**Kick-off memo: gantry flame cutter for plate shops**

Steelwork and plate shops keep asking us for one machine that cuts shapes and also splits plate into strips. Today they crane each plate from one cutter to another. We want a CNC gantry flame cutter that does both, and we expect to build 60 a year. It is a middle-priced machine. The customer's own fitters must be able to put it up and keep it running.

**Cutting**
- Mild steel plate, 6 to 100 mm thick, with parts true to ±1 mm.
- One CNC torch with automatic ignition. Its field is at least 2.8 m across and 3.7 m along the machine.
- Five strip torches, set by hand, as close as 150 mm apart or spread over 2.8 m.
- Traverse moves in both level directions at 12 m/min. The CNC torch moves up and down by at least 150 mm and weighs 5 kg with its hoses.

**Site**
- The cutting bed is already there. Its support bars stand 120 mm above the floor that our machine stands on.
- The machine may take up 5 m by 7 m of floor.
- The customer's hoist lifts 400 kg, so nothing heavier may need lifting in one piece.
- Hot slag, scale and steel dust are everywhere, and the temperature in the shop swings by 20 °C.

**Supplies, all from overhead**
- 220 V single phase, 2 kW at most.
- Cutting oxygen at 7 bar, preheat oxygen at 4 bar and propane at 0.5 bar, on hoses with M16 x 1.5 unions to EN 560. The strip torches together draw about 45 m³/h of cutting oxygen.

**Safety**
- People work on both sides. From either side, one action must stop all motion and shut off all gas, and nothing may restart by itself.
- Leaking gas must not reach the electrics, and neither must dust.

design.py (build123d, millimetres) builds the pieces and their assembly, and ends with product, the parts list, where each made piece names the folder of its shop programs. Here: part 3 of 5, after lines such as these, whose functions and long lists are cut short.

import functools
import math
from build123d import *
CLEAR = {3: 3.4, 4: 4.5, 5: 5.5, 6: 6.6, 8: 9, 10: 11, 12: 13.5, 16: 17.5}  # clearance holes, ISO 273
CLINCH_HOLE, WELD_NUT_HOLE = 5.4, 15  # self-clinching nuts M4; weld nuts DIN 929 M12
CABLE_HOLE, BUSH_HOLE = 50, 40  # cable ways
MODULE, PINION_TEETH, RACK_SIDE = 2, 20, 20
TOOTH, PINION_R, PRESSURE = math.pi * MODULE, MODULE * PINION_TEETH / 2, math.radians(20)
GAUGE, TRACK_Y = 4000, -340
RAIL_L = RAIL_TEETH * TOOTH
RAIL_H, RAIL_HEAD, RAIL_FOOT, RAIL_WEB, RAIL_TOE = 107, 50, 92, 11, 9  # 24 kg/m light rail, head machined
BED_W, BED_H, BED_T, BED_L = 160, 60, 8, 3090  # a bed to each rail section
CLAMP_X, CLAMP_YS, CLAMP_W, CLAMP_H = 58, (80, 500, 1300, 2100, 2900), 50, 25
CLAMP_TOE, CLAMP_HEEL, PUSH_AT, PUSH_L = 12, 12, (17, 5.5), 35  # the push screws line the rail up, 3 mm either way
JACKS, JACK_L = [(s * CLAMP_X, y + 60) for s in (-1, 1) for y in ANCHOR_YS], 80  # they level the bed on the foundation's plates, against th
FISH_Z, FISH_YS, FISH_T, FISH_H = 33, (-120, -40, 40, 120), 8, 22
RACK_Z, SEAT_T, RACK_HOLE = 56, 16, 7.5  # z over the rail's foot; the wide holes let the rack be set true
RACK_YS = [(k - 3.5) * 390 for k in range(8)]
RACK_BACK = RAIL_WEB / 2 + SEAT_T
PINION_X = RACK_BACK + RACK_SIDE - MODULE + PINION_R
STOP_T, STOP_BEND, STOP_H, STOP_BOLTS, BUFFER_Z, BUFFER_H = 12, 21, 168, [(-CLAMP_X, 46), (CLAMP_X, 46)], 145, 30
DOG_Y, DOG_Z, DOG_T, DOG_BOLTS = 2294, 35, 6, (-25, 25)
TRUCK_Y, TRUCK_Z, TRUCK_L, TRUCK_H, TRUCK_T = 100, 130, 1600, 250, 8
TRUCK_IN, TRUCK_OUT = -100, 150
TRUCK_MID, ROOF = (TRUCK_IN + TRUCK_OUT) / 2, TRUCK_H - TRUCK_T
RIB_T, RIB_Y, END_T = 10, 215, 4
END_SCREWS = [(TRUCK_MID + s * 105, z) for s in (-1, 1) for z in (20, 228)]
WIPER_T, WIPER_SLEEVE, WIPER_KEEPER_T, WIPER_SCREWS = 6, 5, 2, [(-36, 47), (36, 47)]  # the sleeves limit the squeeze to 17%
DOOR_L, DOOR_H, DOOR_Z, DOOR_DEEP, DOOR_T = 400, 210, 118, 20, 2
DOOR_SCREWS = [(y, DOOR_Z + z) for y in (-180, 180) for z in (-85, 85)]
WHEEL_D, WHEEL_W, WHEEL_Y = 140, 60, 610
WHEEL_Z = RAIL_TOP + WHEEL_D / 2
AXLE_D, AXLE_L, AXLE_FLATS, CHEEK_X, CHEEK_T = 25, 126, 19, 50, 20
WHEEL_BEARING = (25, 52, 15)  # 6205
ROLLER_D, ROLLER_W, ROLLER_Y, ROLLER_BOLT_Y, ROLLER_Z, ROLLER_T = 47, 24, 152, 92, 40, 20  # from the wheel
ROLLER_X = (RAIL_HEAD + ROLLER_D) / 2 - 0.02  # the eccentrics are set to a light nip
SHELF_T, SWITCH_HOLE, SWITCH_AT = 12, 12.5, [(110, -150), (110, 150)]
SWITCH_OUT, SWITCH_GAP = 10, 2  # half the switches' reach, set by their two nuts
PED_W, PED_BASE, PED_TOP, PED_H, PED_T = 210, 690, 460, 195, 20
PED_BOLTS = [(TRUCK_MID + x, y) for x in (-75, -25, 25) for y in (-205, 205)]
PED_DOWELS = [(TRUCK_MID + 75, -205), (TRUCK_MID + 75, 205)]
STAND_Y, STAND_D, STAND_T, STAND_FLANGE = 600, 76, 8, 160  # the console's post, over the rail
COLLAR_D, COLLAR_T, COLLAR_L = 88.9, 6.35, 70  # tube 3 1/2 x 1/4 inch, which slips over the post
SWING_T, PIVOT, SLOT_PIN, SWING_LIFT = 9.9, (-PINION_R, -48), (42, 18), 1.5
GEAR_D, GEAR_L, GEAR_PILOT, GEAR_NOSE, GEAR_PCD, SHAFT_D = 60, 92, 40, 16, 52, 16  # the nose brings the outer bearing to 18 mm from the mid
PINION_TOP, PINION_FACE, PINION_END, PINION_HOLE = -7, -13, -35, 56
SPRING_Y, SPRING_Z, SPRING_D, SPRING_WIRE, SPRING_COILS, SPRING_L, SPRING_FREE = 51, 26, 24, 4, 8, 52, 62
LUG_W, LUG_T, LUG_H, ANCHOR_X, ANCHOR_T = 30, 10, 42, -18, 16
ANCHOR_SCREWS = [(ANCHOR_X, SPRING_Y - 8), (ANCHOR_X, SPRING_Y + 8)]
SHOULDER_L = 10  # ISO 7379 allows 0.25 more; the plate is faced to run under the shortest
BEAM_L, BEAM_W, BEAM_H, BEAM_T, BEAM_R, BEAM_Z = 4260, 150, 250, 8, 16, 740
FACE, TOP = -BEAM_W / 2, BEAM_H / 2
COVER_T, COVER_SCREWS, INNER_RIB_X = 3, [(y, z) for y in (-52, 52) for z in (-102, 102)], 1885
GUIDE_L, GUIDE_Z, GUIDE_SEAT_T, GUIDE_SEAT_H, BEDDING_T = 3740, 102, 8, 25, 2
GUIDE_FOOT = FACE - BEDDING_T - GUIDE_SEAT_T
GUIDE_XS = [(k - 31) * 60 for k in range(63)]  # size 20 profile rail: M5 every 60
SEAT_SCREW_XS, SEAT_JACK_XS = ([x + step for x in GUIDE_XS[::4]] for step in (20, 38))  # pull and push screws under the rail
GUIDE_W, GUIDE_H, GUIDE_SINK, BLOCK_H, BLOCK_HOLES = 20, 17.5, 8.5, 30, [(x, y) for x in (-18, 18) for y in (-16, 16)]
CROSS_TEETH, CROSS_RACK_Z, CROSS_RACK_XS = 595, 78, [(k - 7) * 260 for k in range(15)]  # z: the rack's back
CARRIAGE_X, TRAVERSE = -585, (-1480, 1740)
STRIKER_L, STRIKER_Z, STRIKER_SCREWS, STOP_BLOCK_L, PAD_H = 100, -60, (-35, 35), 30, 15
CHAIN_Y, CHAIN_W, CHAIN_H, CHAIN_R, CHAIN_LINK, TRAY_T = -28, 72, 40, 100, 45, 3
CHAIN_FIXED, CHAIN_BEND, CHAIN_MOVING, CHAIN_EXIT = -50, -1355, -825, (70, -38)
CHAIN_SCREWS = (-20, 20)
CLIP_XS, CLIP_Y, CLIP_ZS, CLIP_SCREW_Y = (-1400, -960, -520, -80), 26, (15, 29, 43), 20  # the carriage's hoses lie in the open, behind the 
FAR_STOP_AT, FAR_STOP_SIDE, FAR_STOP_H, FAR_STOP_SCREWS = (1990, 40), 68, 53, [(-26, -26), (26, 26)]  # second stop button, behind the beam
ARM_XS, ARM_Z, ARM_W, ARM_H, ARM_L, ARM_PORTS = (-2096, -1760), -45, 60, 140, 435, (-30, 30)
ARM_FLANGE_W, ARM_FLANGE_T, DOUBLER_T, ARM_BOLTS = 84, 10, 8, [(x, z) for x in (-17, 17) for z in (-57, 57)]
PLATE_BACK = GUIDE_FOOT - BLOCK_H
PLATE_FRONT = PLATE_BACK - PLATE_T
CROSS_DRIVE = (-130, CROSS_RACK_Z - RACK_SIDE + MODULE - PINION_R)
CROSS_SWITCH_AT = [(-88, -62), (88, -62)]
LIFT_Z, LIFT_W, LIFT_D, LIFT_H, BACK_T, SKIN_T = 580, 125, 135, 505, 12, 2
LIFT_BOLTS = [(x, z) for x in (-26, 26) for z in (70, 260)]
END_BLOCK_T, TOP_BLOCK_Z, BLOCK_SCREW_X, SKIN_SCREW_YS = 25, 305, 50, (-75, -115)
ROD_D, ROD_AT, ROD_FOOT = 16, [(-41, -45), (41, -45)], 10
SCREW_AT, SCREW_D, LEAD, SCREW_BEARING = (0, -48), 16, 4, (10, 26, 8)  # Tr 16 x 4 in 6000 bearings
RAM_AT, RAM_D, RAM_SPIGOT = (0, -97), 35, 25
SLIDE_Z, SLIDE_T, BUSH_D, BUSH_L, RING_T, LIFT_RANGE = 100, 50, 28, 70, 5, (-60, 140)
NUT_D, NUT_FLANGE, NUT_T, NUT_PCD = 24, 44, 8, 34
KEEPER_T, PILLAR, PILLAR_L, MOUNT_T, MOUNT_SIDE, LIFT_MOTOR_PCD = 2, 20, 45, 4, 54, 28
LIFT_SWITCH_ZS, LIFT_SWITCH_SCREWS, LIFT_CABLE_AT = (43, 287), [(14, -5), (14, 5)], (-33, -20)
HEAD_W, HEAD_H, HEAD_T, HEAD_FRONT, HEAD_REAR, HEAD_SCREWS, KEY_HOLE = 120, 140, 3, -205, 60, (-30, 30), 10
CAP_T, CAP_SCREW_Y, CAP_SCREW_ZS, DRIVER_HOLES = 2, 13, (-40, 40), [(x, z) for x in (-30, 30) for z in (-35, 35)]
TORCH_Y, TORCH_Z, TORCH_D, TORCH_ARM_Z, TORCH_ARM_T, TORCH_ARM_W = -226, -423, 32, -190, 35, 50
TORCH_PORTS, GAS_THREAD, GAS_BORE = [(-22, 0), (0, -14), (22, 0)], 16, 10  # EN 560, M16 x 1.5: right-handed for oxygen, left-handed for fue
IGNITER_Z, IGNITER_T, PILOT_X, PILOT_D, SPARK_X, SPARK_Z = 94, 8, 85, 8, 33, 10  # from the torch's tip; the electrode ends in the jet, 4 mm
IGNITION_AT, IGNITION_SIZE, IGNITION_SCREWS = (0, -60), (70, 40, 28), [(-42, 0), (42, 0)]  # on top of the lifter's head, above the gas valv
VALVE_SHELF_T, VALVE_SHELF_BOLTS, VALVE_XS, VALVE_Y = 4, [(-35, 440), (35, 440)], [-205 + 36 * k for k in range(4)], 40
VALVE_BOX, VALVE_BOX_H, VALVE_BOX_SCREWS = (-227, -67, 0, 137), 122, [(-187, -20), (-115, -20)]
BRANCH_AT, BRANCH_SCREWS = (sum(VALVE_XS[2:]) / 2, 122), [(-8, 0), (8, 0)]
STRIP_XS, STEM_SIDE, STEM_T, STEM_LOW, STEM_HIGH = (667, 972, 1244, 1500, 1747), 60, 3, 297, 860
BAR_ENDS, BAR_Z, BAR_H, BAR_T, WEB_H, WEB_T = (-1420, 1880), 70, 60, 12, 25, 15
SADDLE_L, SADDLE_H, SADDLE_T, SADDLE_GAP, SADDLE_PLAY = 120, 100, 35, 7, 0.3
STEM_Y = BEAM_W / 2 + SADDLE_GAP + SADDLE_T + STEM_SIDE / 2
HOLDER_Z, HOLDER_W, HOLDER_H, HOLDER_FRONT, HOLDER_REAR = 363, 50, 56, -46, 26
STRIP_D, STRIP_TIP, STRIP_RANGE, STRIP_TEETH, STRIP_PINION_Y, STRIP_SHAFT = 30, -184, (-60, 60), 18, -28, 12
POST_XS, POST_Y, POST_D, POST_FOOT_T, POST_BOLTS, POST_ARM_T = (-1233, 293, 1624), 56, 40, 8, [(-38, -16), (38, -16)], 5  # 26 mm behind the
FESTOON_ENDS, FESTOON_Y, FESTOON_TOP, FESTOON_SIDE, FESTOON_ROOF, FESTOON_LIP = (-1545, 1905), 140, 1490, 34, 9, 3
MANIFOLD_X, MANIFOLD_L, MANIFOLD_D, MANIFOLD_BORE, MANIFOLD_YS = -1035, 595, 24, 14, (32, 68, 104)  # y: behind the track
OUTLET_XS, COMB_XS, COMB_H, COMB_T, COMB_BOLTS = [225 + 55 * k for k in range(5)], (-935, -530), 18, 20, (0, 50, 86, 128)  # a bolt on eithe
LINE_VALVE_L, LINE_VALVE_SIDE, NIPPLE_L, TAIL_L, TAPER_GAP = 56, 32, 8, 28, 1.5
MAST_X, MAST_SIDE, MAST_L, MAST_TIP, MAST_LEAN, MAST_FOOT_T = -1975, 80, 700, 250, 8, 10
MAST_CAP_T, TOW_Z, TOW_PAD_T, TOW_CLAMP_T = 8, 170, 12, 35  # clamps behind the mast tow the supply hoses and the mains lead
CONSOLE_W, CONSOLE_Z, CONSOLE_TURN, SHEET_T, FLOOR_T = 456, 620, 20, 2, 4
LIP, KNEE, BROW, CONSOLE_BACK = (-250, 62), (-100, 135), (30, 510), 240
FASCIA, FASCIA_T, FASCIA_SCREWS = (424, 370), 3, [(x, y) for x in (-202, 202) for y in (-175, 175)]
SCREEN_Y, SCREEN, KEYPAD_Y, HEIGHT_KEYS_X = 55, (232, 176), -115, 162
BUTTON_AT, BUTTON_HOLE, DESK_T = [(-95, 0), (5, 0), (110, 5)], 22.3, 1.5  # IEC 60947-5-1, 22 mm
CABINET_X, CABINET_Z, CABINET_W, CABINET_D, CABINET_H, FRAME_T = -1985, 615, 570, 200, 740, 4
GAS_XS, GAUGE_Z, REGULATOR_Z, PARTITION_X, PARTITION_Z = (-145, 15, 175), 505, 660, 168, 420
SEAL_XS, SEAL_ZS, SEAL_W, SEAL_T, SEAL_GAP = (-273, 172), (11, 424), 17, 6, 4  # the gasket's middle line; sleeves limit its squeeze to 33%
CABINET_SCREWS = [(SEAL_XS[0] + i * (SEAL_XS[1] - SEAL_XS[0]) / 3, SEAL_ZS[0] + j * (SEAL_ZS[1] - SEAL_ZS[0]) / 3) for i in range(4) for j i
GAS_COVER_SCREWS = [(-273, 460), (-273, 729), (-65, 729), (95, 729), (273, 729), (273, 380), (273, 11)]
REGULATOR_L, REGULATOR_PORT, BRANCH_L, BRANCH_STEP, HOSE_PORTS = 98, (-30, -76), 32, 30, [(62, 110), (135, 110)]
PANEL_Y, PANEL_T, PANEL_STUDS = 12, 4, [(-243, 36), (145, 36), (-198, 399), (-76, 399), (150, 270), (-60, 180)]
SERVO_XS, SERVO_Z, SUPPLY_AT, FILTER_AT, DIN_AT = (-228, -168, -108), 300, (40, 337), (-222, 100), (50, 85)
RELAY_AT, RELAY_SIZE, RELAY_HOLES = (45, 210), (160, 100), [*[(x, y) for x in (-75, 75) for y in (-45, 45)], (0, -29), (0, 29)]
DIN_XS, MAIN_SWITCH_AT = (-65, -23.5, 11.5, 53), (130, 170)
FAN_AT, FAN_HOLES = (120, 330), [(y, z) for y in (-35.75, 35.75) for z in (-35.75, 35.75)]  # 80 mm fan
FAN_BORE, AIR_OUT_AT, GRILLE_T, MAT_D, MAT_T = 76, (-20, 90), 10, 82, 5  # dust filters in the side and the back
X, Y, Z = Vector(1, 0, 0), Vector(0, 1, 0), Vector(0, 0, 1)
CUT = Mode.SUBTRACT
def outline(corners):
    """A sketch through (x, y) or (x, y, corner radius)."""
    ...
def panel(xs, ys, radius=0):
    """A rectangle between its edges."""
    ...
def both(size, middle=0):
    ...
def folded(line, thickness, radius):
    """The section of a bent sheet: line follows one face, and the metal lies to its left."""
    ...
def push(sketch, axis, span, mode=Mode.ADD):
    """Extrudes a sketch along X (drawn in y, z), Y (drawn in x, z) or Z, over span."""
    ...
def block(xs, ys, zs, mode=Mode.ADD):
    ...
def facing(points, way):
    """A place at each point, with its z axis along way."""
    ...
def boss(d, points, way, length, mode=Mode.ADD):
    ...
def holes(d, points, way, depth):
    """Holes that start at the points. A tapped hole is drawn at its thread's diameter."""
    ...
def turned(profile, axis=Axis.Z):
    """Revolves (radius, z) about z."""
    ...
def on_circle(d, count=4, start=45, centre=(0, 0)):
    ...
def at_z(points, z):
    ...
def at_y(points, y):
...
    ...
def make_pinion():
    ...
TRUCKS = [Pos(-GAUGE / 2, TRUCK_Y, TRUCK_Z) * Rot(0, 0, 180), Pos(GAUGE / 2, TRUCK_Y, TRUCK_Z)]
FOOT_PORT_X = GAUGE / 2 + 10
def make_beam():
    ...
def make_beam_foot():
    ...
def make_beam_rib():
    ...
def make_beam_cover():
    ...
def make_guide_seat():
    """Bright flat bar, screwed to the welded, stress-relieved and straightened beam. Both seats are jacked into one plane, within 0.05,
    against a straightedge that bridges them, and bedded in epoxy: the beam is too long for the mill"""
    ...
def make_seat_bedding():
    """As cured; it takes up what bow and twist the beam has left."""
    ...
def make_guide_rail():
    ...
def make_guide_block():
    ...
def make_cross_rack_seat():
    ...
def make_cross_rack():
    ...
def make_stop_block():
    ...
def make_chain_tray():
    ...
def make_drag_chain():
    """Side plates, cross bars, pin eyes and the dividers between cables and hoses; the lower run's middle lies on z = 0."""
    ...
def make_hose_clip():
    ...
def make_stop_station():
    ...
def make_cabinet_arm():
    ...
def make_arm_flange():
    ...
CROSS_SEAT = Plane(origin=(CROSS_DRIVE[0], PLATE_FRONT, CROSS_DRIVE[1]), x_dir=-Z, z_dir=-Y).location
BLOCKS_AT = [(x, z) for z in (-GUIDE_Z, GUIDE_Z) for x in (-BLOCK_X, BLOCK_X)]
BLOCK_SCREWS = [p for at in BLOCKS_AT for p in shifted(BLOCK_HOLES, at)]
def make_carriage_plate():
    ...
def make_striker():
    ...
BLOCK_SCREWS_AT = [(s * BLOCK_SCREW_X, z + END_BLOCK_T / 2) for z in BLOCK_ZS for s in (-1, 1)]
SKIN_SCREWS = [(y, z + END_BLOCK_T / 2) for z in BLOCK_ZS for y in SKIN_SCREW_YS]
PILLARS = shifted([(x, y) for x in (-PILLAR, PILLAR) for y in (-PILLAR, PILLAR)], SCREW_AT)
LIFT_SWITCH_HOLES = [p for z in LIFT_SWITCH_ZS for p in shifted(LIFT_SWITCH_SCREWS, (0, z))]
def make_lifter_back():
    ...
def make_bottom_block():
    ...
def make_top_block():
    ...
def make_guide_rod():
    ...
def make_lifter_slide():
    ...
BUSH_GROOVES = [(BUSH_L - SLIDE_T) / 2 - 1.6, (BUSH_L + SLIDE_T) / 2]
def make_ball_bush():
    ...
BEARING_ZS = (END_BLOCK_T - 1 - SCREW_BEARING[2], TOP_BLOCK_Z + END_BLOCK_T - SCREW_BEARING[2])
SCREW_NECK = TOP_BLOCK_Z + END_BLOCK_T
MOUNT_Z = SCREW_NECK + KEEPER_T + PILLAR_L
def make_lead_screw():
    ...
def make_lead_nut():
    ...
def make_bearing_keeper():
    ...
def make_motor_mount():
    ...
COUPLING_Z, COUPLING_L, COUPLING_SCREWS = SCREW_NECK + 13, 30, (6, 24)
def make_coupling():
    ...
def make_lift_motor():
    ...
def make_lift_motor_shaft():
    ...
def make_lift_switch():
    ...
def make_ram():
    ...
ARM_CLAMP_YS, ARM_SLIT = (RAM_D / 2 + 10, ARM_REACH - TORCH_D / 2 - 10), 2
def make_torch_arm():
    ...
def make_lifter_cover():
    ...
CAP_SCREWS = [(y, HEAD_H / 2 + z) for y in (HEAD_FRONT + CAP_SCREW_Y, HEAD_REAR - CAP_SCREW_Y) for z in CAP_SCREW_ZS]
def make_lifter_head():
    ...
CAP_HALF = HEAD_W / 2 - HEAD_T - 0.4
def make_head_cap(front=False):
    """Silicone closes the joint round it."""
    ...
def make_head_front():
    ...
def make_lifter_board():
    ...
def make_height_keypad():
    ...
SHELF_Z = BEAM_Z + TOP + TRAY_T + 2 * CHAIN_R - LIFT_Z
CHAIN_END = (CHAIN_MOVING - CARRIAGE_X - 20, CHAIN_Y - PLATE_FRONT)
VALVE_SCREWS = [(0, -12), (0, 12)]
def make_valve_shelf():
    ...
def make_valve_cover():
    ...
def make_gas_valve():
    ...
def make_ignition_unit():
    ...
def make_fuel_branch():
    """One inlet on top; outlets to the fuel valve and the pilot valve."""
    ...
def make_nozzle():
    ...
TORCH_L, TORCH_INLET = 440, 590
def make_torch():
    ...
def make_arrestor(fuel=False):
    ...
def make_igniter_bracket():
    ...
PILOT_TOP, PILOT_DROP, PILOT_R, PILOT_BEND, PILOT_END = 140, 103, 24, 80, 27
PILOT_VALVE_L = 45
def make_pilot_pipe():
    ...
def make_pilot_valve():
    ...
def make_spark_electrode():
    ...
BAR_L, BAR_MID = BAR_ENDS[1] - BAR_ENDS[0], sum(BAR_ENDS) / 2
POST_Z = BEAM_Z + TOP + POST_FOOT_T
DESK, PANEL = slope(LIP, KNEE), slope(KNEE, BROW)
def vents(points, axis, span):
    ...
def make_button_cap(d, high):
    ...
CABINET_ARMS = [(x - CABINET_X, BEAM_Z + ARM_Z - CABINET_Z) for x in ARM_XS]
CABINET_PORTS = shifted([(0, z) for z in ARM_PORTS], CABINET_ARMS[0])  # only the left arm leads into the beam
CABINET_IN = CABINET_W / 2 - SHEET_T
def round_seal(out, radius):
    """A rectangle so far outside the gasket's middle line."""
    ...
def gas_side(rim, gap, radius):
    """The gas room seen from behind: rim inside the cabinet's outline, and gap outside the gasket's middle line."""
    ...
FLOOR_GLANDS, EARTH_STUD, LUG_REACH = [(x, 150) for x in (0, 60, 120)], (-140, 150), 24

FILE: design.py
def make_partition():
    """Seal-welded along all its edges, and without a hole."""
    rear = CABINET_D - FRAME_T
    with BuildPart() as partition:
        push(folded([(PARTITION_X, SHEET_T), (PARTITION_X, PARTITION_Z), (-CABINET_IN, PARTITION_Z)], SHEET_T, 2), Y, (SHEET_T, rear))
        push(outline([(-CABINET_IN, SHEET_T, 2), (CABINET_IN, SHEET_T), (CABINET_IN, rear), (-CABINET_IN, rear)]), Z, (0, CABINET_H), Mode.INTERSECT)
    return partition.part


def make_cabinet_back():
    with BuildPart() as back:
        push(round_seal(11, 4), Y, (0, SHEET_T))
        holes(CLEAR[4], at_y(CABINET_SCREWS, 0), Y, SHEET_T)
        holes(FAN_BORE, at_y([AIR_OUT_AT], 0), Y, SHEET_T)
        holes(CLINCH_HOLE, at_y(shifted(FAN_HOLES, AIR_OUT_AT), 0), Y, SHEET_T)
    return back.part


def make_gas_cover():
    with BuildPart() as cover:
        push(gas_side(0, 14, 4), Y, (0, SHEET_T))
        for x in GAS_XS:  # open above, so that it comes off with the supply hoses in place
            push(panel(both(40, x), (REGULATOR_Z - 20, CABINET_H + 20), 19), Y, (0, SHEET_T), CUT)
        holes(CLEAR[4], at_y(GAS_COVER_SCREWS, 0), Y, SHEET_T)
        vents([(231, z + 12 * k) for z in (40, 460) for k in range(5)], Y, (0, SHEET_T))
    return cover.part


def make_filter_grille():
    with BuildPart() as grille:
        push(panel(both(92), both(92), 6), Z, (0, GRILLE_T))
        holes(MAT_D, [(0, 0, 0)], Z, MAT_T)
        vents([(0, 9 * k) for k in range(-3, 4)], Z, (0, GRILLE_T))
        holes(CLEAR[4], at_z(FAN_HOLES, 0), Z, GRILLE_T)
    return grille.part


def make_filter_mat():
    with BuildPart() as mat:
        boss(MAT_D, [(0, 0, 0)], Z, MAT_T)
    return mat.part


SERVO_SCREWS, SUPPLY_SCREWS, FILTER_SCREWS, DIN_SCREWS = [(0, -86), (0, 86)], [(-102, -45), (102, 45)], [(0, -46), (0, 46)], [(-90, 0), (90, 0)]
PANEL_SCREWS = [*[p for x in SERVO_XS for p in shifted(SERVO_SCREWS, (x, SERVO_Z))], *shifted(SUPPLY_SCREWS, SUPPLY_AT), *shifted(FILTER_SCREWS, FILTER_AT), *shifted(DIN_SCREWS, DIN_AT)]


def make_mounting_plate():
    left, right = both(130, CABINET_ARMS[0][0])
    with BuildPart() as plate:
        push(outline([(-256, 24, 4), (left, 24, 4), (left, 165, 8), (right, 165, 8), (right, 24, 4), (160, 24, 4), (160, 408, 4), (-256, 408, 4)]), Y, (0, PANEL_T))
        holes(CLEAR[4], at_y(PANEL_STUDS, 0), Y, PANEL_T)
        holes(4, at_y(PANEL_SCREWS, 0), Y, PANEL_T)
        holes(3, at_y(shifted(RELAY_HOLES, RELAY_AT), 0), Y, PANEL_T)
    return plate.part


TAB_T = 2


def device(wide, high, deep, tabs):
    """A case on a base plate that is screwed down at tabs; it stands out along y."""
    block(both(wide), (0, deep), both(high))
    block(both(max(wide, 2 * abs(tabs[0][0]) + 12)), (0, TAB_T), both(max(high, 2 * abs(tabs[0][1]) + 12)))
    holes(CLEAR[4], at_y(tabs, 0), Y, TAB_T)


def make_servo_drive():
    with BuildPart() as drive:
        device(50, 160, 115, SERVO_SCREWS)
        with Locations(*[(22, 12 + 9 * k, 0) for k in range(8)]):
            Box(6, 5, 160, mode=CUT)  # heat sink
        for x, zs in ((-12, (-65, 20)), (12, (-60, -30)), (12, (-15, 35))):  # sockets for mains and motor, encoder, control
            block(both(12, x), (115, 125), zs)
    return drive.part


def make_power_supply():
    with BuildPart() as supply:
        device(190, 115, 30, SUPPLY_SCREWS)
        block((-95, -80), (16, 30), both(115), CUT)  # terminal row
        holes(4, [(-50 + 14 * i, 30, 14 * j) for i in range(10) for j in range(-3, 4)], -Y, 1)
    return supply.part


def make_mains_filter():
    with BuildPart() as line_filter:
        device(55, 76, 40, FILTER_SCREWS)
    return line_filter.part


def din_section():
    """EN 60715 top hat rail, 35 x 7.5."""
    return [(0, -13.5), (6.5, -13.5), (6.5, -17.5), (7.5, -17.5), (7.5, -12.5), (1, -12.5), (1, 12.5), (7.5, 12.5), (7.5, 17.5), (6.5, 17.5), (6.5, 13.5), (0, 13.5)]


def make_din_rail():
    with BuildPart() as rail:
        push(outline(din_section()), X, both(196))
        holes(CLEAR[4], at_y(DIN_SCREWS, 0), Y, 1)
    return rail.part


def make_din_device(wide, high, deep, poles):
    """A breaker, contactor or row of terminals that hooks behind the rail's flanges."""
    with BuildPart() as unit:
        block(both(wide), (4, 0.7 * deep), both(high))
        block(both(wide), (0.7 * deep, deep), both(high / 2))
        push(outline([(4, -16), (6.45, -16), (6.45, -17.55), (7.5, -17.55), (7.5, 17.55), (6.45, 17.55), (6.45, 16), (4, 16)]), X, both(wide), CUT)
        holes(5, [((k + 0.5) * wide / poles - wide / 2, 0.7 * deep, s * 0.38 * high) for k in range(poles) for s in (-1, 1)], -Y, 6)
    return unit.part


def make_relay_board():
    with BuildPart() as board:
        push(panel(both(RELAY_SIZE[0]), both(RELAY_SIZE[1])), Z, (0, 1.6))
        holes(3.2, at_z(RELAY_HOLES, 0), Z, 1.6)
    return board.part


def make_fan():
    with BuildPart() as fan:
        push(panel(both(80), both(80), 4), X, (0, 25))
        holes(FAN_BORE, [(0, 0, 0)], X, 25)
        boss(32, [(0, 0, 0)], X, 24)
        for k in range(7):
            with Locations(Pos(13, 0, 0) * Rot(k * 360 / 7, 0, 0) * Pos(0, 0, 25) * Rot(0, 0, 50)):
                Box(24, 1.2, 21)
        block((0, 2), both(78), both(5))
        holes(4, at_x(FAN_HOLES, 0), X, 25)
    return fan.part


def make_gauge():
    """Case 63 with a front flange; z = 0 is the panel's face."""
    with BuildPart() as gauge:
        turned([(0, -24), (31.5, -24), (31.5, 0), (42.5, 0), (42.5, 2), (33, 2), (33, 7, 2), (29, 7), (29, 4), (0, 4)])
        block(both(14), both(14), (-44, -24))
        hose_tail([(0, 7, -36)], Y)
        holes(CLEAR[3], at_z(on_circle(75, 3, 90), 0), Z, 2)
    return gauge.part


def make_gauge_dial():
    with BuildPart() as dial:
        boss(57.8, [(0, 0, 4)], Z, 1)
        boss(6, [(0, 0, 5)], Z, 1.5)
        with Locations(Rot(0, 0, 130) * Pos(10, 0, 5.5)):
            Box(28, 1.5, 1)
        with Locations(*[Rot(0, 0, -45 + 27 * k) * Pos(24.5, 0, 5) for k in range(11)]):
            Box(5, 0.8, 0.6, mode=CUT)
    return dial.part


def make_regulator():
    """Its neck M30 x 1.5 passes the panel, whose inner face is z = 0."""
    with BuildPart() as regulator:
        turned([(0, -REGULATOR_L), (27, -REGULATOR_L, 3), (27, 0), (15, 0), (15, 14), (5, 14), (5, 28), (0, 28)])
        hose_tail([(0, -26, -34)], -Y)
        boss(26, [(0, *REGULATOR_PORT)], Y, 12)
        holes(GAS_THREAD, [(0, *REGULATOR_PORT)], Y, 13)
        holes(GAS_THREAD, [(0, 0, -REGULATOR_L)], Z, 13)
    return regulator.part


def make_regulator_knob():
    with BuildPart() as knob:
        turned([(0, 16), (14, 16), (14, 22), (20, 24), (20, 48, 5), (0, 48)])
        holes(6, at_z(on_circle(43, 8), 24), Z, 24)
        holes(10, [(0, 0, 16)], Z, 18)
    return knob.part


def make_inlet_arrestor(fuel=False):
    """It screws into the regulator, and takes the supply hose's union nut."""
    with BuildPart() as arrestor:
        hex_body(27, (0, 12))
        turned([*shank(GAS_THREAD, 11), (13, 0), (13, 12), (14, 12), (14, 68, 2), (GAS_THREAD / 2, 68), (GAS_THREAD / 2, 82), (0, 82)])
        holes(GAS_BORE, [(0, 0, 82)], -Z, 14)
        if fuel:
            left_hand_mark(27, 6)
    return arrestor.part


def make_outlet_tee():
    """The wide tail feeds a strip manifold, the narrow one the carriage."""
    with BuildPart() as tee:
        block((0, BRANCH_L), both(28), (-14, BRANCH_STEP + 12))
        boss(GAS_THREAD, [(0, 0, 0)], -X, 11)
        trunk_tail([(BRANCH_L, 0, 0)], X)
        hose_tail([(BRANCH_L, 0, BRANCH_STEP)], X)
        holes(GAS_BORE, [(-11, 0, 0)], X, BRANCH_L + 11)
        holes(5, [(BRANCH_L / 2, 0, 0)], Z, BRANCH_STEP + 3)
        holes(5, [(BRANCH_L / 2, 0, BRANCH_STEP)], X, BRANCH_L / 2)
    return tee.part


# ---------------------------------------------------------------- where things stand
TRACKS = [Pos(-GAUGE / 2, TRACK_Y, 0) * Rot(0, 0, 180), Pos(GAUGE / 2, TRACK_Y, 0)]
ENDS = [Rot(0, 0, 180), Rot(0, 0, 0)]
FRONTWARD, REARWARD, SIDEWAYS = Rot(90, 0, 0), Rot(-90, 0, 0), Rot(0, 90, 0)  # z to -y, to +y, to +x
BEAM, CARRIAGE, LIFTER = Pos(0, 0, BEAM_Z), Pos(CARRIAGE_X, 0, BEAM_Z), Pos(CARRIAGE_X, PLATE_FRONT, LIFT_Z)
TORCH, SHELF, HEAD = LIFTER * Pos(0, TORCH_Y, TORCH_Z), LIFTER * Pos(0, 0, SHELF_Z), LIFTER * Pos(0, 0, LIFT_H)
CAPS = [HEAD * Pos(0, HEAD_FRONT, HEAD_H / 2), HEAD * Pos(0, HEAD_REAR, HEAD_H / 2) * Rot(0, 0, 180)]
CONSOLE = Pos(-GAUGE / 2, TRUCK_Y - STAND_Y, CONSOLE_Z) * Rot(0, 0, CONSOLE_TURN)
CABINET = Pos(CABINET_X, -FACE + ARM_L + ARM_FLANGE_T, CABINET_Z)
MOUNTING = CABINET * Pos(0, PANEL_Y + PANEL_T, 0)
MAST = Pos(MAST_X, 0, BEAM_Z + TOP + MAST_FOOT_T)
MAST_BEND = MAST * Pos(0, 0, MAST_L) * Rot(0, -MAST_LEAN, 0)
FESTOON = Pos(0, FESTOON_Y, FESTOON_TOP)
MANIFOLDS = [FESTOON * Pos(MANIFOLD_X, y, COMB_H) for y in MANIFOLD_YS]
COMBS = [FESTOON * Pos(x, 0, COMB_H) for x in COMB_XS]
WHEELS = [truck * end * Pos(0, WHEEL_Y, WHEEL_Z) for truck in TRUCKS for end in ENDS]
ROLLER_PLATES = [wheel * Pos(0, 0, ROLLER_Z - WHEEL_Z) for wheel in WHEELS[:2]]
ROLLERS = [plate * Pos(s * ROLLER_X, ROLLER_Y, 0) for plate in ROLLER_PLATES for s in (-1, 1)]
DRIVES = [*[truck * Pos(PINION_X, 0, SHELF_T) for truck in TRUCKS], CARRIAGE * CROSS_SEAT]
ROLLED = (TRACK_Y - TRUCK_Y, TRUCK_Y - TRACK_Y, CARRIAGE_X + CROSS_DRIVE[0] - TOOTH / 2)  # from a gap of each rack
PINIONS = [drive * Rot(0, 0, math.degrees(way / PINION_R)) for drive, way in zip(DRIVES, ROLLED)]
STOP_BLOCKS = [BEAM * Pos(x + s * (STRIKER_L / 2 + PAD_H), FACE, STRIKER_Z) * Rot(0, turn, 0) for x, s, turn in zip(TRAVERSE, (-1, 1), (180, 0))]
SADDLES = [BEAM * Pos(x, SADDLE_GAP - FACE, BAR_Z) for x in STRIP_XS]
HOLDERS = [Pos(x, STEM_Y + STEM_SIDE / 2 - HOLDER_FRONT, HOLDER_Z) for x in STRIP_XS]
HANDWHEELS = [holder * Pos(0, STRIP_PINION_Y, 0) * SIDEWAYS for holder in HOLDERS]
BUTTONS = [CONSOLE * DESK * Pos(*at, DESK_T) for at in BUTTON_AT]
GAS_LINES = [CABINET * Plane(origin=(x, SHEET_T - REGULATOR_PORT[1], REGULATOR_Z + REGULATOR_PORT[0]), x_dir=-Z, z_dir=Y).location for x in GAS_XS]
FAR_STOP = BEAM * Pos(FAR_STOP_AT[0], -FACE, FAR_STOP_AT[1]) * REARWARD * Rot(0, 0, 90)
TOW_PAD = MAST_BEND * Pos(0, MAST_SIDE / 2, TOW_Z) * REARWARD
MAIN_SWITCH = CABINET * Plane(origin=(-CABINET_W / 2, *MAIN_SWITCH_AT), x_dir=Z, z_dir=-X).location
RELAY_BOARD = MOUNTING * Pos(RELAY_AT[0], 10, RELAY_AT[1]) * REARWARD
LIFTER_BOARD = CAPS[0] * Pos(0, 10, 0) * REARWARD

WHEEL_BODIES = ["left rear wheel", "left front wheel", "right front wheel", "right rear wheel"]
ROLLER_BODIES = [f"side roller {k}" for k in range(1, 5)]
SWING_BODIES, PINION_BODIES = ([f"{side} {what}" for side in ("left", "right", "cross")] for what in ("drive swing", "pinion"))
DRIVE_BASES = ["gantry", "gantry", "carriage"]
HOLDER_BODIES, STRIP_BODIES, HANDWHEEL_BODIES, TROLLEY_BODIES = ([f"{what} {k}" for k in range(1, 6)] for what in ("strip holder", "strip torch", "handwheel", "trolley"))

PLACES, BODIES, STANDARD = {}, {"ground": []}, {}
SCREWS = {"ISO4762": make_cap_screw, "ISO7380": make_button_screw, "ISO10642": make_sunk_screw, "ISO4017": make_bolt, "ISO4026": make_set_screw}
NUTS = {"ISO4032 M3": (3, 5.5, 2.4), "ISO4032 M6": (6, 10, 5.2), "ISO4032 M10": (10, 16, 8.4), "ISO4035 M10x1": (10, 16, 5), "ISO4035 M12x1": (12, 18, 6), "ISO4035 M16x1.5": (16, 24, 8), "ISO4035 M20x1.5": (20, 30, 10)}


def within(frames, places):
    """Each of the places in each of the frames; a place may be a point."""
    return [frame * (place if isinstance(place, Location) else Pos(*place)) for frame in (frames if isinstance(frames, list) else [frames]) for place in places]


def copies(name, piece, places, bodies="gantry"):
    """The copies of a piece, shared evenly among the bodies that carry them."""
    bodies, PLACES[name] = [bodies] if isinstance(bodies, str) else bodies, places
    for k in range(len(places)):
        BODIES.setdefault(bodies[k * len(bodies) // len(places)], []).append(f"{name}-{k + 1}")
    return [place * piece for place in places]


def screws(name, standard, d, length, places, bodies="gantry"):
    STANDARD[name] = {"bought": f"{standard} M{d}x{length}"}
    return copies(name, SCREWS[standard](d, length), places, bodies)


def nuts(name, standard, places, bodies="gantry"):
    STANDARD[name] = {"bought": standard}
    return copies(name, make_nut(*NUTS[standard]), places, bodies)


def lifted(places, by):
    return [place * Pos(0, 0, by) for place in places]


if __name__ == "__main__":
    sides, origin = (-1, 1), [(0, 0, 0)]
    rails = within(TRACKS, [(0, s * RAIL_L / 2, BED_H) for s in sides])
    clamps = within(TRACKS, [end * Pos(CLAMP_X, s * y, BED_H) for end in ENDS for y in CLAMP_YS for s in sides])
    end_stops = within(TRACKS, [end * Pos(0, RAIL_L, BED_H) for end in ENDS])
    dogs = [*within(TRACKS[0], [(BED_W / 2, s * DOG_Y, DOG_Z) for s in sides]), TRACKS[1] * Pos(BED_W / 2, DOG_Y, DOG_Z)]
    switches = [*within(TRUCKS[0], at_z(SWITCH_AT, -SWITCH_OUT)), *within(CARRIAGE, facing(at_y(CROSS_SWITCH_AT, PLATE_BACK + SWITCH_OUT), -Y)), TRUCKS[1] * Pos(*SWITCH_AT[1], -SWITCH_OUT)]
    switch_bodies = ["gantry", "gantry", "carriage", "carriage", "gantry"]
    fish = RAIL_WEB / 2 + FISH_T
    pedestals = within(TRUCKS, [(TRUCK_MID, 0, TRUCK_H)])
    ped_top = TRUCK_H + PED_H
    axles = within(WHEELS, [SIDEWAYS])
    axle_ends = within(axles, [Rot(0, 0, 0), Rot(180, 0, 0)])
    guides = within(BEAM, [Pos(0, GUIDE_FOOT, s * GUIDE_Z) * FRONTWARD for s in sides])
    cross_rack = BEAM * Plane(origin=(0, FACE - SEAT_T, CROSS_RACK_Z), x_dir=-Z, z_dir=-Y).location
    strip_bar = BEAM * Pos(BAR_MID, WEB_T - FACE, BAR_Z)
    arms = within(BEAM, [(x, -FACE, ARM_Z) for x in ARM_XS])

    beam_ports = [BEAM * Pos(*CHAIN_EXIT, TOP), *within(arms[0], facing([(0, 0, z) for z in ARM_PORTS], Y))]
    seats = within(BEAM, [(0, FACE - BEDDING_T, s * GUIDE_Z) for s in sides])
    large_ports = [*within(TRUCKS[0], facing([(0, STAND_Y, ROOF)], -Z)), *within(BEAM, [*facing([(s * FOOT_PORT_X, 0, -TOP) for s in sides], -Z), (MAST_X, 0, TOP)])]
    posts = [Pos(x, POST_Y, POST_Z) for x in POST_XS]
    spindle, slide, ram = LIFTER * Pos(*SCREW_AT), LIFTER * Pos(0, 0, SLIDE_Z), LIFTER * Pos(*RAM_AT, TORCH_ARM_Z)
    bushes = within(slide, at_z(ROD_AT, (SLIDE_T - BUSH_L) / 2))
    lift_motor, igniter = spindle * Pos(0, 0, MOUNT_Z + MOUNT_T), TORCH * Pos(0, 0, IGNITER_Z)
    torch_valves = within(SHELF, [(x, VALVE_Y, 0) for x in VALVE_XS])
    master_valves, strip_valves = within(GAS_LINES, [(NIPPLE_L, 0, 0)]), within(MANIFOLDS, [(-NIPPLE_L - LINE_VALVE_L, 0, 0)])
    pilot_valve = TORCH * Pos(PILOT_X, 0, PILOT_TOP - 10)
    chain_screws = within(SHELF, [(CHAIN_END[0], CHAIN_END[1] + y, 4) for y in CHAIN_SCREWS])
    fascia, console_back = CONSOLE * PANEL, CONSOLE * Pos(0, CONSOLE_BACK + SEAL_GAP, 0)
    gauges, regulators = (within(CABINET, [Pos(x, y, z) * FRONTWARD for x in GAS_XS]) for y, z in ((0, GAUGE_Z), (SHEET_T, REGULATOR_Z)))
    inlets = within(regulators, facing([(0, 0, -REGULATOR_L)], -Z))
    back = CABINET * Pos(0, CABINET_D + SEAL_GAP, 0)
    grilles = [CABINET * Plane(origin=(-CABINET_W / 2, *FAN_AT), x_dir=Y, z_dir=-X).location, back * Pos(AIR_OUT_AT[0], SHEET_T, AIR_OUT_AT[1]) * REARWARD]
    glands = [*within(CAPS[1], facing([(0, 0, -20)], -Y)), *within(CABINET, facing(at_z(FLOOR_GLANDS, 0), -Z))]
    din_rail, earth = MOUNTING * Pos(DIN_AT[0], 0, DIN_AT[1]), CABINET * Pos(*EARTH_STUD, SHEET_T)

    assembly = Compound(children=[
        *copies("Rail bed", make_rail_bed(), within(TRACKS, ENDS), "ground"),  # Rail bed
        *copies("Weld nut", make_weld_nut(), within(PLACES["Rail bed"], facing(at_z(BED_BOLTS, BED_H - BED_T), -Z)), "ground"),  # Weld nut
        *copies("Bed splice", make_bed_splice(), lifted(TRACKS, BED_H - BED_T), "ground"),  # Bed splice
        *screws("Levelling screw", "ISO4017", 12, JACK_L, within(PLACES["Rail bed"], at_z(JACKS, JACK_L)), "ground"),  # Levelling screw
        *copies("Rail", make_rail(), rails, "ground"),  # Rail
        *copies("Fishplate", make_fishplate(), within(TRACKS, [(s * (fish - FISH_T / 2), 0, BED_H + FISH_Z) for s in sides]), "ground"),  # Fishplate
        *screws("Fish bolt", "ISO4017", 10, 40, within(TRACKS, facing([(-fish, y, BED_H + FISH_Z) for y in FISH_YS], -X)), "ground"),  # Fish bolt
        *nuts("Fish nut", "ISO4032 M10", within(TRACKS, facing([(fish, y, BED_H + FISH_Z) for y in FISH_YS], X)), "ground"),  # Fish nut
        *copies("Rack seat", make_rack_seat(), within(rails, [(RAIL_WEB / 2, 0, RACK_Z)]), "ground"),  # Rack seat
        *copies("Rail rack", make_rail_rack(), within(TRACKS, [(RACK_BACK, 0, BED_H + RACK_Z)]), "ground"),  # Rail rack
        *screws("Rail rack screw", "ISO4762", 6, 35, within(rails, facing([(-RAIL_WEB / 2, y, RACK_Z) for y in RACK_YS], -X)), "ground"),  # Rail rack screw
        *copies("Rail clamp", make_rail_clamp(), clamps, "ground"),  # Rail clamp
        *screws("Clamp bolt", "ISO4017", 12, 45, lifted(clamps, CLAMP_H), "ground"),  # Clamp bolt
        *screws("Push screw", "ISO4026", 6, PUSH_L, within(clamps, facing([(RAIL_FOOT / 2 - CLAMP_X + PUSH_L, *PUSH_AT)], X)), "ground"),  # Push screw
        *copies("End stop", make_end_stop(), end_stops, "ground"),  # End stop
        *screws("End stop bolt", "ISO4017", 12, 35, within(end_stops, at_z(STOP_BOLTS, STOP_T)), "ground"),  # End stop bolt
        *copies("Rail buffer", make_buffer(30, BUFFER_H, 8, 20), within(end_stops, facing([(0, 0, BUFFER_Z)], -Y)), "ground"),  # Rail buffer
        *copies("Limit dog", make_limit_dog(), dogs, "ground"),  # Limit dog
        *screws("Dog screw", "ISO4762", 6, 16, within(dogs, facing([(DOG_T, y, 0) for y in DOG_BOLTS], X)), "ground"),  # Dog screw

        *copies("Master deck", make_master_deck(), within(TRUCKS[0], [(0, 0, ROOF)])),  # Master deck
        *copies("Truck deck", make_truck_deck(), within(TRUCKS[1], [(0, 0, ROOF)])),  # Truck deck
        *copies("Truck inner side", make_truck_inner_side(), within(TRUCKS, [(TRUCK_IN, 0, 0)])),  # Truck inner side
        *copies("Truck outer side", make_truck_outer_side(), within(TRUCKS, [(TRUCK_OUT, 0, 0)])),  # Truck outer side
        *copies("Truck rib", make_truck_rib(), within(TRUCKS, [(0, s * RIB_Y, 0) for s in sides])),  # Truck rib
        *copies("End rib", make_end_rib(), within(TRUCKS, [(0, s * (TRUCK_L - RIB_T) / 2, 0) for s in sides])),  # End rib
        *copies("Wheel cheek", make_wheel_cheek(), within(WHEELS, [(s * CHEEK_X, 0, 0) for s in sides])),  # Wheel cheek
        *copies("Drive shelf", make_drive_shelf(), TRUCKS),  # Drive shelf
        *copies("Pedestal side", make_pedestal_side(), within(pedestals, [(s * (PED_W - TRUCK_T) / 2, 0, 0) for s in sides])),  # Pedestal side
        *copies("Pedestal slope", make_pedestal_slope(), within(pedestals, [end * Pos(0, PED_TOP / 2, PED_H) * Rot(math.degrees(PED_LEAN), 0, 0) for end in ENDS])),  # Pedestal slope
        *copies("Pedestal top", make_pedestal_top(), lifted(TRUCKS, ped_top)),  # Pedestal top
        *copies("Console post", make_console_post(), within(TRUCKS[0], [(0, STAND_Y, TRUCK_H)])),  # Console post
        *copies("Console collar", make_console_collar(), lifted([CONSOLE], -STAND_T - COLLAR_L)),  # Console collar
        *copies("Console flange", make_console_flange(), [CONSOLE]),  # Console flange
        *copies("Wheel", make_wheel(), axles, WHEEL_BODIES),  # Wheel
        *copies("Wheel bearing outer ring", make_outer_ring(*WHEEL_BEARING), lifted(axle_ends, WHEEL_W / 2 - WHEEL_BEARING[2]), WHEEL_BODIES),  # Wheel bearing outer ring
        *copies("Wheel bearing inner ring", make_inner_ring(*WHEEL_BEARING), lifted(axle_ends, WHEEL_W / 2 - WHEEL_BEARING[2])),  # Wheel bearing inner ring
        *copies("Axle", make_axle(), axles),  # Axle
        *copies("Axle circlip", make_circlip(23.9, 31, 1.2), lifted(axle_ends, WHEEL_W / 2 + 0.15)),  # Axle circlip
        *screws("Axle screw", "ISO4762", 10, 35, within(WHEELS, facing([(s * CHEEK_X, 0, -AXLE_FLATS / 2) for s in sides], -Z))),  # Axle screw
        *copies("Roller plate", make_roller_plate(), ROLLER_PLATES),  # Roller plate
        *screws("Roller plate screw", "ISO4762", 10, 35, within(ROLLER_PLATES, facing([(s * CHEEK_X, ROLLER_BOLT_Y, 0) for s in sides], -Z))),  # Roller plate screw
        *copies("Side roller stud", make_roller_stud(), ROLLERS),  # Side roller stud
        *copies("Side roller", make_ring(28.1, ROLLER_D, ROLLER_W), lifted(ROLLERS, -ROLLER_W - 1), ROLLER_BODIES),  # Side roller
        *nuts("Roller nut", "ISO4035 M20x1.5", lifted(ROLLERS, ROLLER_T)),  # Roller nut
        *copies("End plate", make_end_plate(), within(TRUCKS, [(0, s * (TRUCK_L + END_T) / 2, 0) for s in sides])),  # End plate
        *screws("End plate screw", "ISO7380", 6, 12, within(TRUCKS, [p for s in sides for p in facing(at_y(END_SCREWS, s * (TRUCK_L / 2 + END_T)), Y * s)])),  # End plate screw
        *copies("Wiper", make_wiper(), within(TRUCKS, [end * Pos(0, TRUCK_L / 2 + END_T, 0) for end in ENDS])),  # Wiper
        *copies("Wiper sleeve", make_ring(4.2, 6, WIPER_SLEEVE), within(PLACES["Wiper"], facing(at_y(WIPER_SCREWS, 0), Y))),  # Wiper sleeve
        *copies("Wiper keeper", make_wiper_keeper(), within(PLACES["Wiper"], [(0, WIPER_SLEEVE, 0)])),  # Wiper keeper
        *screws("Wiper screw", "ISO7380", 4, 12, lifted(PLACES["Wiper sleeve"], WIPER_SLEEVE + WIPER_KEEPER_T)),  # Wiper screw
        *copies("Truck door", make_truck_door(), within(TRUCKS, [(TRUCK_OUT, 0, DOOR_Z)])),  # Truck door
        *copies("Door spacer", make_ring(6.4, 12, DOOR_DEEP - DOOR_T), within(TRUCKS, facing(at_x(DOOR_SCREWS, TRUCK_OUT), X))),  # Door spacer
        *screws("Door screw", "ISO7380", 6, 30, lifted(PLACES["Door spacer"], DOOR_DEEP)),  # Door screw
        *copies("Limit switch", make_limit_switch(), switches, switch_bodies),  # Limit switch
        *nuts("Switch nut", "ISO4035 M12x1", within(PLACES["Limit switch"], [(0, 0, SWITCH_OUT - 6), (0, 0, SWITCH_OUT + SHELF_T)]), switch_bodies),  # Switch nut

        *copies("Swing plate", make_swing_plate(), DRIVES, SWING_BODIES),  # Swing plate
        *copies("Spring lug", make_spring_lug(), within(DRIVES, [(0, SPRING_Y, SWING_T)]), SWING_BODIES),  # Spring lug
        *copies("Gearbox", make_gearbox(), lifted(DRIVES, SWING_T), SWING_BODIES),  # Gearbox
        *copies("Servo motor", make_servo_motor(), lifted(DRIVES, SWING_T + GEAR_L), SWING_BODIES),  # Servo motor
        *screws("Gearbox screw", "ISO10642", 5, 16, within(DRIVES, facing(at_z(on_circle(GEAR_PCD), 0), -Z)), SWING_BODIES),  # Gearbox screw
        *copies("Gearbox shaft", make_gearbox_shaft(), PINIONS, PINION_BODIES),  # Gearbox shaft
        *copies("Pinion", make_pinion(), PINIONS, PINION_BODIES),  # Pinion
        *copies("Pinion washer", make_ring(6.4, 22, 2), lifted(PINIONS, PINION_END - 2), PINION_BODIES),  # Pinion washer
        *screws("Pinion screw, thread lock", "ISO4762", 6, 16, within(PINIONS, facing([(0, 0, PINION_END - 2)], -Z)), PINION_BODIES),  # Pinion screw, thread lock
        *copies("Shoulder screw, thread lock", make_shoulder_screw(), within(DRIVES, at_z([PIVOT, SLOT_PIN], SHOULDER_L)), DRIVE_BASES),  # Shoulder screw, thread lock
        *copies("Spring anchor", make_spring_anchor(), within(DRIVES, [(ANCHOR_X, SPRING_Y, 0)]), DRIVE_BASES),  # Spring anchor
        *screws("Anchor screw", "ISO10642", 5, 20, within(DRIVES, facing(at_z(ANCHOR_SCREWS, -SHELF_T), -Z)), DRIVE_BASES),  # Anchor screw
        *copies("Mesh spring", make_mesh_spring(), within(DRIVES, facing([(LUG_T, SPRING_Y, SPRING_Z)], X)), DRIVE_BASES),  # Mesh spring
        *copies("Spring washer", make_ring(8.4, 24, 2), lifted(PLACES["Mesh spring"], SPRING_L), DRIVE_BASES),  # Spring washer
        *screws("Mesh bolt, thread lock", "ISO4762", 8, 90, lifted(PLACES["Mesh spring"], SPRING_L + 2), DRIVE_BASES),  # Mesh bolt, thread lock

        *copies("Beam", make_beam(), [BEAM]),  # Beam
        *copies("Beam foot", make_beam_foot(), [Pos(-GAUGE / 2, TRUCK_Y, BEAM_Z - TOP) * Rot(0, 180, 0), Pos(GAUGE / 2, TRUCK_Y, BEAM_Z - TOP - PED_T)]),  # Beam foot
        *copies("Beam dowel", make_dowel(12, 36), within(TRUCKS, at_z(PED_DOWELS, ped_top + 2))),  # Beam dowel
        *screws("Beam bolt", "ISO4762", 16, 40, within(TRUCKS, at_z(PED_BOLTS, ped_top + 2 * PED_T))),  # Beam bolt
        *copies("Beam rib", make_beam_rib(), within(BEAM, [(s * x, 0, 0) for x in (INNER_RIB_X, (BEAM_L - RIB_T) / 2) for s in sides])),  # Beam rib
        *copies("Beam cover", make_beam_cover(), within(BEAM, [end * Pos((BEAM_L + COVER_T) / 2, 0, 0) for end in ENDS])),  # Beam cover
        *screws("Beam cover screw", "ISO7380", 6, 12, within(PLACES["Beam cover"], facing(at_x(COVER_SCREWS, COVER_T / 2), X))),  # Beam cover screw
        *copies("Guide seat", make_guide_seat(), seats),  # Guide seat
        *copies("Seat bedding", make_seat_bedding(), seats),  # Seat bedding
        *screws("Seat screw", "ISO10642", 6, 16, within(seats, facing([(x, -GUIDE_SEAT_T, 0) for x in SEAT_SCREW_XS], -Y))),  # Seat screw
        *screws("Seat jack screw", "ISO4026", 6, 8, within(seats, facing([(x, BEDDING_T - 8, 0) for x in SEAT_JACK_XS], -Y))),  # Seat jack screw
        *copies("Guide rail", make_guide_rail(), guides),  # Guide rail
        *screws("Guide screw", "ISO4762", 5, 16, within(guides, [(x, 0, GUIDE_H - GUIDE_SINK) for x in GUIDE_XS])),  # Guide screw
        *copies("Cross rack seat", make_cross_rack_seat(), within(BEAM, [(0, FACE, CROSS_RACK_Z - SEAT_T / 2)])),  # Cross rack seat
        *copies("Cross rack", make_cross_rack(), [cross_rack]),  # Cross rack
        *screws("Cross rack screw", "ISO4762", 5, 25, within(cross_rack, [(SEAT_T / 2, y, RACK_SIDE - 6) for y in CROSS_RACK_XS])),  # Cross rack screw
        *copies("Stop block", make_stop_block(), STOP_BLOCKS),  # Stop block
        *copies("Beam buffer", make_buffer(20, PAD_H, 6, 12), within(STOP_BLOCKS, facing([(0, -15, 0)], -X))),  # Beam buffer
        *copies("Chain tray", make_chain_tray(), lifted([BEAM], TOP)),  # Chain tray
        *copies("Drag chain", make_drag_chain(), within(BEAM, [(0, CHAIN_Y, TOP + TRAY_T + CHAIN_H / 2)])),  # Drag chain
        *screws("Chain screw", "ISO7380", 6, 16, within(BEAM, [(CHAIN_FIXED - 20, CHAIN_Y + y, TOP + TRAY_T + 4) for y in CHAIN_SCREWS])),  # Chain screw
        *screws("Chain end screw, thread lock", "ISO7380", 6, 16, chain_screws, "carriage"),  # Chain end screw, thread lock
        *nuts("Chain end nut", "ISO4032 M6", within(chain_screws, facing([(0, 0, -4 - VALVE_SHELF_T)], -Z)), "carriage"),  # Chain end nut
        *copies("Hose clip", make_hose_clip(), within(BEAM, [(x, CLIP_Y, TOP) for x in CLIP_XS])),  # Hose clip
        *screws("Hose clip screw", "ISO7380", 6, 12, within(PLACES["Hose clip"], [(0, CLIP_SCREW_Y, 4)])),  # Hose clip screw
        *copies("Stop station", make_stop_station(), [FAR_STOP]),  # Stop station
        *copies("Far stop button", make_button_cap(40, 34), lifted([FAR_STOP], FAR_STOP_H)),  # Far stop button
        *screws("Stop station screw", "ISO4762", 4, 12, within(FAR_STOP, at_z(FAR_STOP_SCREWS, 4))),  # Stop station screw
        *copies("Cabinet arm", make_cabinet_arm(), arms),  # Cabinet arm
        *copies("Arm flange", make_arm_flange(), within(arms, [(0, ARM_L, 0)])),  # Arm flange
        *copies("Cable bush", make_cable_bush(BUSH_HOLE, BEAM_T), [*beam_ports, *within(CABINET, facing(at_y(CABINET_PORTS, SHEET_T + DOUBLER_T), Y))]),  # Cable bush
        *copies("Large cable bush", make_cable_bush(CABLE_HOLE, BEAM_T), large_ports),  # Large cable bush
        *copies("Console cable bush", make_cable_bush(BUSH_HOLE, FLOOR_T), lifted([CONSOLE], FLOOR_T)),  # Console cable bush
        *copies("Hose bush", make_cable_bush(CABLE_HOLE, SHEET_T), within(CABINET, facing(at_x(HOSE_PORTS, CABINET_W / 2), X))),  # Hose bush

        *copies("Guide block", make_guide_block(), within(CARRIAGE, [Pos(x, GUIDE_FOOT, z) * FRONTWARD for x, z in BLOCKS_AT]), "carriage"),  # Guide block
        *copies("Carriage plate", make_carriage_plate(), [CARRIAGE], "carriage"),  # Carriage plate
        *screws("Block screw", "ISO4762", 5, 12, within(CARRIAGE, facing(at_y(BLOCK_SCREWS, PLATE_FRONT + 5.5), -Y)), "carriage"),  # Block screw
        *copies("Striker", make_striker(), within(CARRIAGE, [(0, PLATE_BACK, STRIKER_Z)]), "carriage"),  # Striker
        *screws("Striker screw", "ISO4762", 6, 16, within(CARRIAGE, facing([(x, PLATE_FRONT + 6.5, STRIKER_Z) for x in STRIKER_SCREWS], -Y)), "carriage"),  # Striker screw
        *copies("Lifter back", make_lifter_back(), [LIFTER], "carriage"),  # Lifter back
        *screws("Lifter bolt", "ISO4762", 8, 20, within(LIFTER, facing(at_y(LIFT_BOLTS, -BACK_T), -Y)), "carriage"),  # Lifter bolt
        *copies("Bottom block", make_bottom_block(), [LIFTER], "carriage"),  # Bottom block
        *copies("Top block", make_top_block(), lifted([LIFTER], TOP_BLOCK_Z), "carriage"),  # Top block
        *screws("End block screw", "ISO10642", 6, 25, within(LIFTER, facing(at_y(BLOCK_SCREWS_AT, 0), Y)), "carriage"),  # End block screw
        *copies("Guide rod", make_guide_rod(), within(LIFTER, at_z(ROD_AT, ROD_FOOT)), "carriage"),  # Guide rod
        *screws("Rod screw", "ISO4026", 6, 10, [LIFTER * facing([(x + s * (ROD_D / 2 + 10), y, TOP_BLOCK_Z + END_BLOCK_T / 2)], X * s)[0] for (x, y), s in zip(ROD_AT, sides)], "carriage"),  # Rod screw
        *copies("Buffer ring", make_ring(ROD_D - 0.5, BUSH_D, RING_T), within(LIFTER, [p for z in (END_BLOCK_T, TOP_BLOCK_Z - RING_T) for p in at_z(ROD_AT, z)]), "carriage"),  # Buffer ring
        *copies("Screw bearing outer ring", make_outer_ring(*SCREW_BEARING), [spindle * Pos(0, 0, z) for z in BEARING_ZS], "carriage"),  # Screw bearing outer ring
        *copies("Screw bearing inner ring", make_inner_ring(*SCREW_BEARING), PLACES["Screw bearing outer ring"], "lead screw"),  # Screw bearing inner ring
        *copies("Lead screw", make_lead_screw(), [spindle], "lead screw"),  # Lead screw
        *copies("Screw spacer", make_ring(10.1, 14, KEEPER_T), lifted([spindle], SCREW_NECK), "lead screw"),  # Screw spacer
        *nuts("Screw lock nut, thread lock", "ISO4035 M10x1", lifted([spindle], SCREW_NECK + KEEPER_T), "lead screw"),  # Screw lock nut, thread lock
        *copies("Coupling", make_coupling(), lifted([spindle], COUPLING_Z), "lead screw"),  # Coupling
        *screws("Coupling screw, thread lock", "ISO4026", 4, 6, within(spindle, facing([(9, 0, COUPLING_Z + z) for z in COUPLING_SCREWS], X)), "lead screw"),  # Coupling screw, thread lock
        *copies("Bearing keeper", make_bearing_keeper(), lifted([spindle], SCREW_NECK), "carriage"),  # Bearing keeper
        *copies("Motor pillar", make_standoff(4, 7, PILLAR_L, 10), within(LIFTER, at_z(PILLARS, SCREW_NECK + KEEPER_T)), "carriage"),  # Motor pillar
        *copies("Motor mount", make_motor_mount(), lifted([spindle], MOUNT_Z), "carriage"),  # Motor mount
        *screws("Mount screw", "ISO4762", 4, 12, within(LIFTER, at_z(PILLARS, MOUNT_Z + MOUNT_T)), "carriage"),  # Mount screw
        *copies("Lift motor", make_lift_motor(), [lift_motor], "carriage"),  # Lift motor
        *copies("Lift motor shaft", make_lift_motor_shaft(), [lift_motor], "lead screw"),  # Lift motor shaft
        *screws("Lift motor screw", "ISO4762", 3, 10, within(lift_motor, facing(at_z(on_circle(LIFT_MOTOR_PCD, start=0), -MOUNT_T), -Z)), "carriage"),  # Lift motor screw
        *copies("Lift limit switch", make_lift_switch(), within(LIFTER, [(0, -BACK_T, z) for z in LIFT_SWITCH_ZS]), "carriage"),  # Lift limit switch
        *screws("Lift switch screw", "ISO4762", 3, 12, within(LIFTER, facing(at_y(LIFT_SWITCH_HOLES, -BACK_T - 6), -Y)), "carriage"),  # Lift switch screw
        *copies("Lifter cover", make_lifter_cover(), [LIFTER], "carriage"),  # Lifter cover
        *screws("Lifter cover screw", "ISO7380", 4, 10, within(LIFTER, [p for s in sides for p in facing(at_x(SKIN_SCREWS, s * LIFT_W / 2), X * s)]), "carriage"),  # Lifter cover screw
        *copies("Lifter head", make_lifter_head(), [HEAD], "carriage"),  # Lifter head
        *screws("Head screw, thread lock", "ISO4762", 6, 12, within(HEAD, [(x, -BACK_T / 2, HEAD_T) for x in HEAD_SCREWS]), "carriage"),  # Head screw, thread lock
        *copies("Hole plug", make_hole_plug(), within(HEAD, [(x, -BACK_T / 2, HEAD_H) for x in HEAD_SCREWS]), "carriage"),  # Hole plug
        *copies("Head front", make_head_front(), CAPS[:1], "carriage"),  # Head front
        *copies("Head cap", make_head_cap(), CAPS[1:], "carriage"),  # Head cap
        *copies("Head clinch nut", make_clinch_nut(), within(CAPS, [p for s in sides for p in facing([(s * (CAP_HALF - CAP_T), CAP_SCREW_Y, z) for z in CAP_SCREW_ZS], X * -s)]), "carriage"),  # Head clinch nut
        *screws("Head cap screw", "ISO7380", 4, 8, within(HEAD, [p for s in sides for p in facing(at_x(CAP_SCREWS, s * HEAD_W / 2), X * s)]), "carriage"),  # Head cap screw
        *copies("Board standoff", make_ring(3, 4.2, 10), within(CAPS[0], facing(at_y(DRIVER_HOLES, 0), Y)), "carriage"),  # Board standoff
        *copies("Lifter board", make_lifter_board(), [LIFTER_BOARD], "carriage"),  # Lifter board
        *screws("Lifter board screw", "ISO4762", 3, 6, within(LIFTER_BOARD, at_z(DRIVER_HOLES, 1.6)), "carriage"),  # Lifter board screw
        *copies("Height keypad", make_height_keypad(), [CAPS[0] * FRONTWARD, fascia * Pos(HEIGHT_KEYS_X, 0, FASCIA_T)], ["carriage", "gantry"]),  # Height keypad
        *copies("Cable gland", make_gland(), glands, ["carriage", *3 * ["gantry"]]),  # Cable gland
        *nuts("Gland nut", "ISO4035 M16x1.5", within(glands, facing([(0, 0, -SHEET_T)], -Z)), ["carriage", *3 * ["gantry"]]),  # Gland nut
        *copies("Valve shelf", make_valve_shelf(), [SHELF], "carriage"),  # Valve shelf
        *screws("Shelf screw, thread lock", "ISO4762", 6, 16, within(LIFTER, facing(at_y(VALVE_SHELF_BOLTS, VALVE_SHELF_T), Y)), "carriage"),  # Shelf screw, thread lock
        *copies("Torch solenoid valve", make_gas_valve(), torch_valves, "carriage"),  # Torch solenoid valve
        *screws("Torch valve screw", "ISO7380", 4, 10, within(torch_valves, facing(at_z(VALVE_SCREWS, -VALVE_SHELF_T), -Z)), "carriage"),  # Torch valve screw
        *copies("Fuel branch", make_fuel_branch(), within(SHELF, [(*BRANCH_AT, 0)]), "carriage"),  # Fuel branch
        *screws("Branch screw", "ISO7380", 4, 10, within(PLACES["Fuel branch"], facing(at_z(BRANCH_SCREWS, -VALVE_SHELF_T), -Z)), "carriage"),  # Branch screw
        *copies("Ignition unit", make_ignition_unit(), within(HEAD, [(*IGNITION_AT, HEAD_H)]), "carriage"),  # Ignition unit
        *screws("Ignition screw", "ISO7380", 4, 8, within(PLACES["Ignition unit"], at_z(IGNITION_SCREWS, 3)), "carriage"),  # Ignition screw
        *copies("Valve cover", make_valve_cover(), [SHELF], "carriage"),  # Valve cover
        *screws("Valve cover screw", "ISO7380", 4, 8, within(SHELF, facing(at_y(VALVE_BOX_SCREWS, -SHEET_T), -Y)), "carriage"),  # Valve cover screw

        *copies("Lifter slide", make_lifter_slide(), [slide], "torch slide"),  # Lifter slide
        *copies("Ball bush", make_ball_bush(), bushes, "torch slide"),  # Ball bush
        *copies("Bush circlip", make_circlip(26.6, 34, 1.5), within(bushes, [Pos(0, 0, BUSH_GROOVES[0] + 1.55) * Rot(180, 0, 0), Pos(0, 0, BUSH_GROOVES[1] + 0.05)]), "torch slide"),  # Bush circlip
        *copies("Lead nut", make_lead_nut(), within(slide, [(*SCREW_AT, SLIDE_T)]), "torch slide"),  # Lead nut
        *screws("Lead nut screw", "ISO4762", 5, 16, within(PLACES["Lead nut"], at_z(on_circle(NUT_PCD), NUT_T)), "torch slide"),  # Lead nut screw
        *copies("Ram", make_ram(), [ram], "torch slide"),  # Ram
        *copies("Ram washer", make_ring(10.5, 32, 6), within(slide, [(*RAM_AT, SLIDE_T)]), "torch slide"),  # Ram washer
        *screws("Ram screw", "ISO4017", 10, 25, lifted(PLACES["Ram washer"], 6), "torch slide"),  # Ram screw
        *copies("Torch arm", make_torch_arm(), [ram], "torch slide"),  # Torch arm

        *screws("Torch arm screw", "ISO4762", 6, 35, within(ram, facing([(TORCH_ARM_W / 2 - 6.5, y, TORCH_ARM_T / 2) for y in ARM_CLAMP_YS], X)), "torch slide"),  # Torch arm screw
        *copies("Cutting torch", make_torch(), [TORCH], "torch slide"),  # Cutting torch
        *copies("Cutting nozzle", make_nozzle(), [TORCH], "torch slide"),  # Cutting nozzle
        *copies("Flashback arrestor", make_arrestor(), within(TORCH, at_z(TORCH_PORTS[:2], TORCH_INLET - 10)), "torch slide"),  # Flashback arrestor
        *copies("Fuel arrestor", make_arrestor(fuel=True), [TORCH * Pos(*TORCH_PORTS[2], TORCH_INLET - 10), pilot_valve * Pos(0, 0, PILOT_VALVE_L + 2)], "torch slide"),  # Fuel arrestor
        *copies("Igniter bracket", make_igniter_bracket(), [igniter], "torch slide"),  # Igniter bracket
        *screws("Bracket screw", "ISO4026", 5, 10, within(igniter, facing([(0, -TORCH_D / 2 - 10, IGNITER_T / 2)], -Y)), "torch slide"),  # Bracket screw
        *copies("Pilot pipe", make_pilot_pipe(), within(TORCH, [(PILOT_X, 0, PILOT_TOP)]), "torch slide"),  # Pilot pipe
        *screws("Pilot screw", "ISO4026", 4, 8, within(igniter, facing([(PILOT_X, -PILOT_D / 2 - 8, IGNITER_T / 2)], -Y)), "torch slide"),  # Pilot screw
        *copies("Pilot valve", make_pilot_valve(), [pilot_valve], "torch slide"),  # Pilot valve
        *copies("Spark electrode", make_spark_electrode(), within(igniter, [(SPARK_X, 0, IGNITER_T)]), "torch slide"),  # Spark electrode
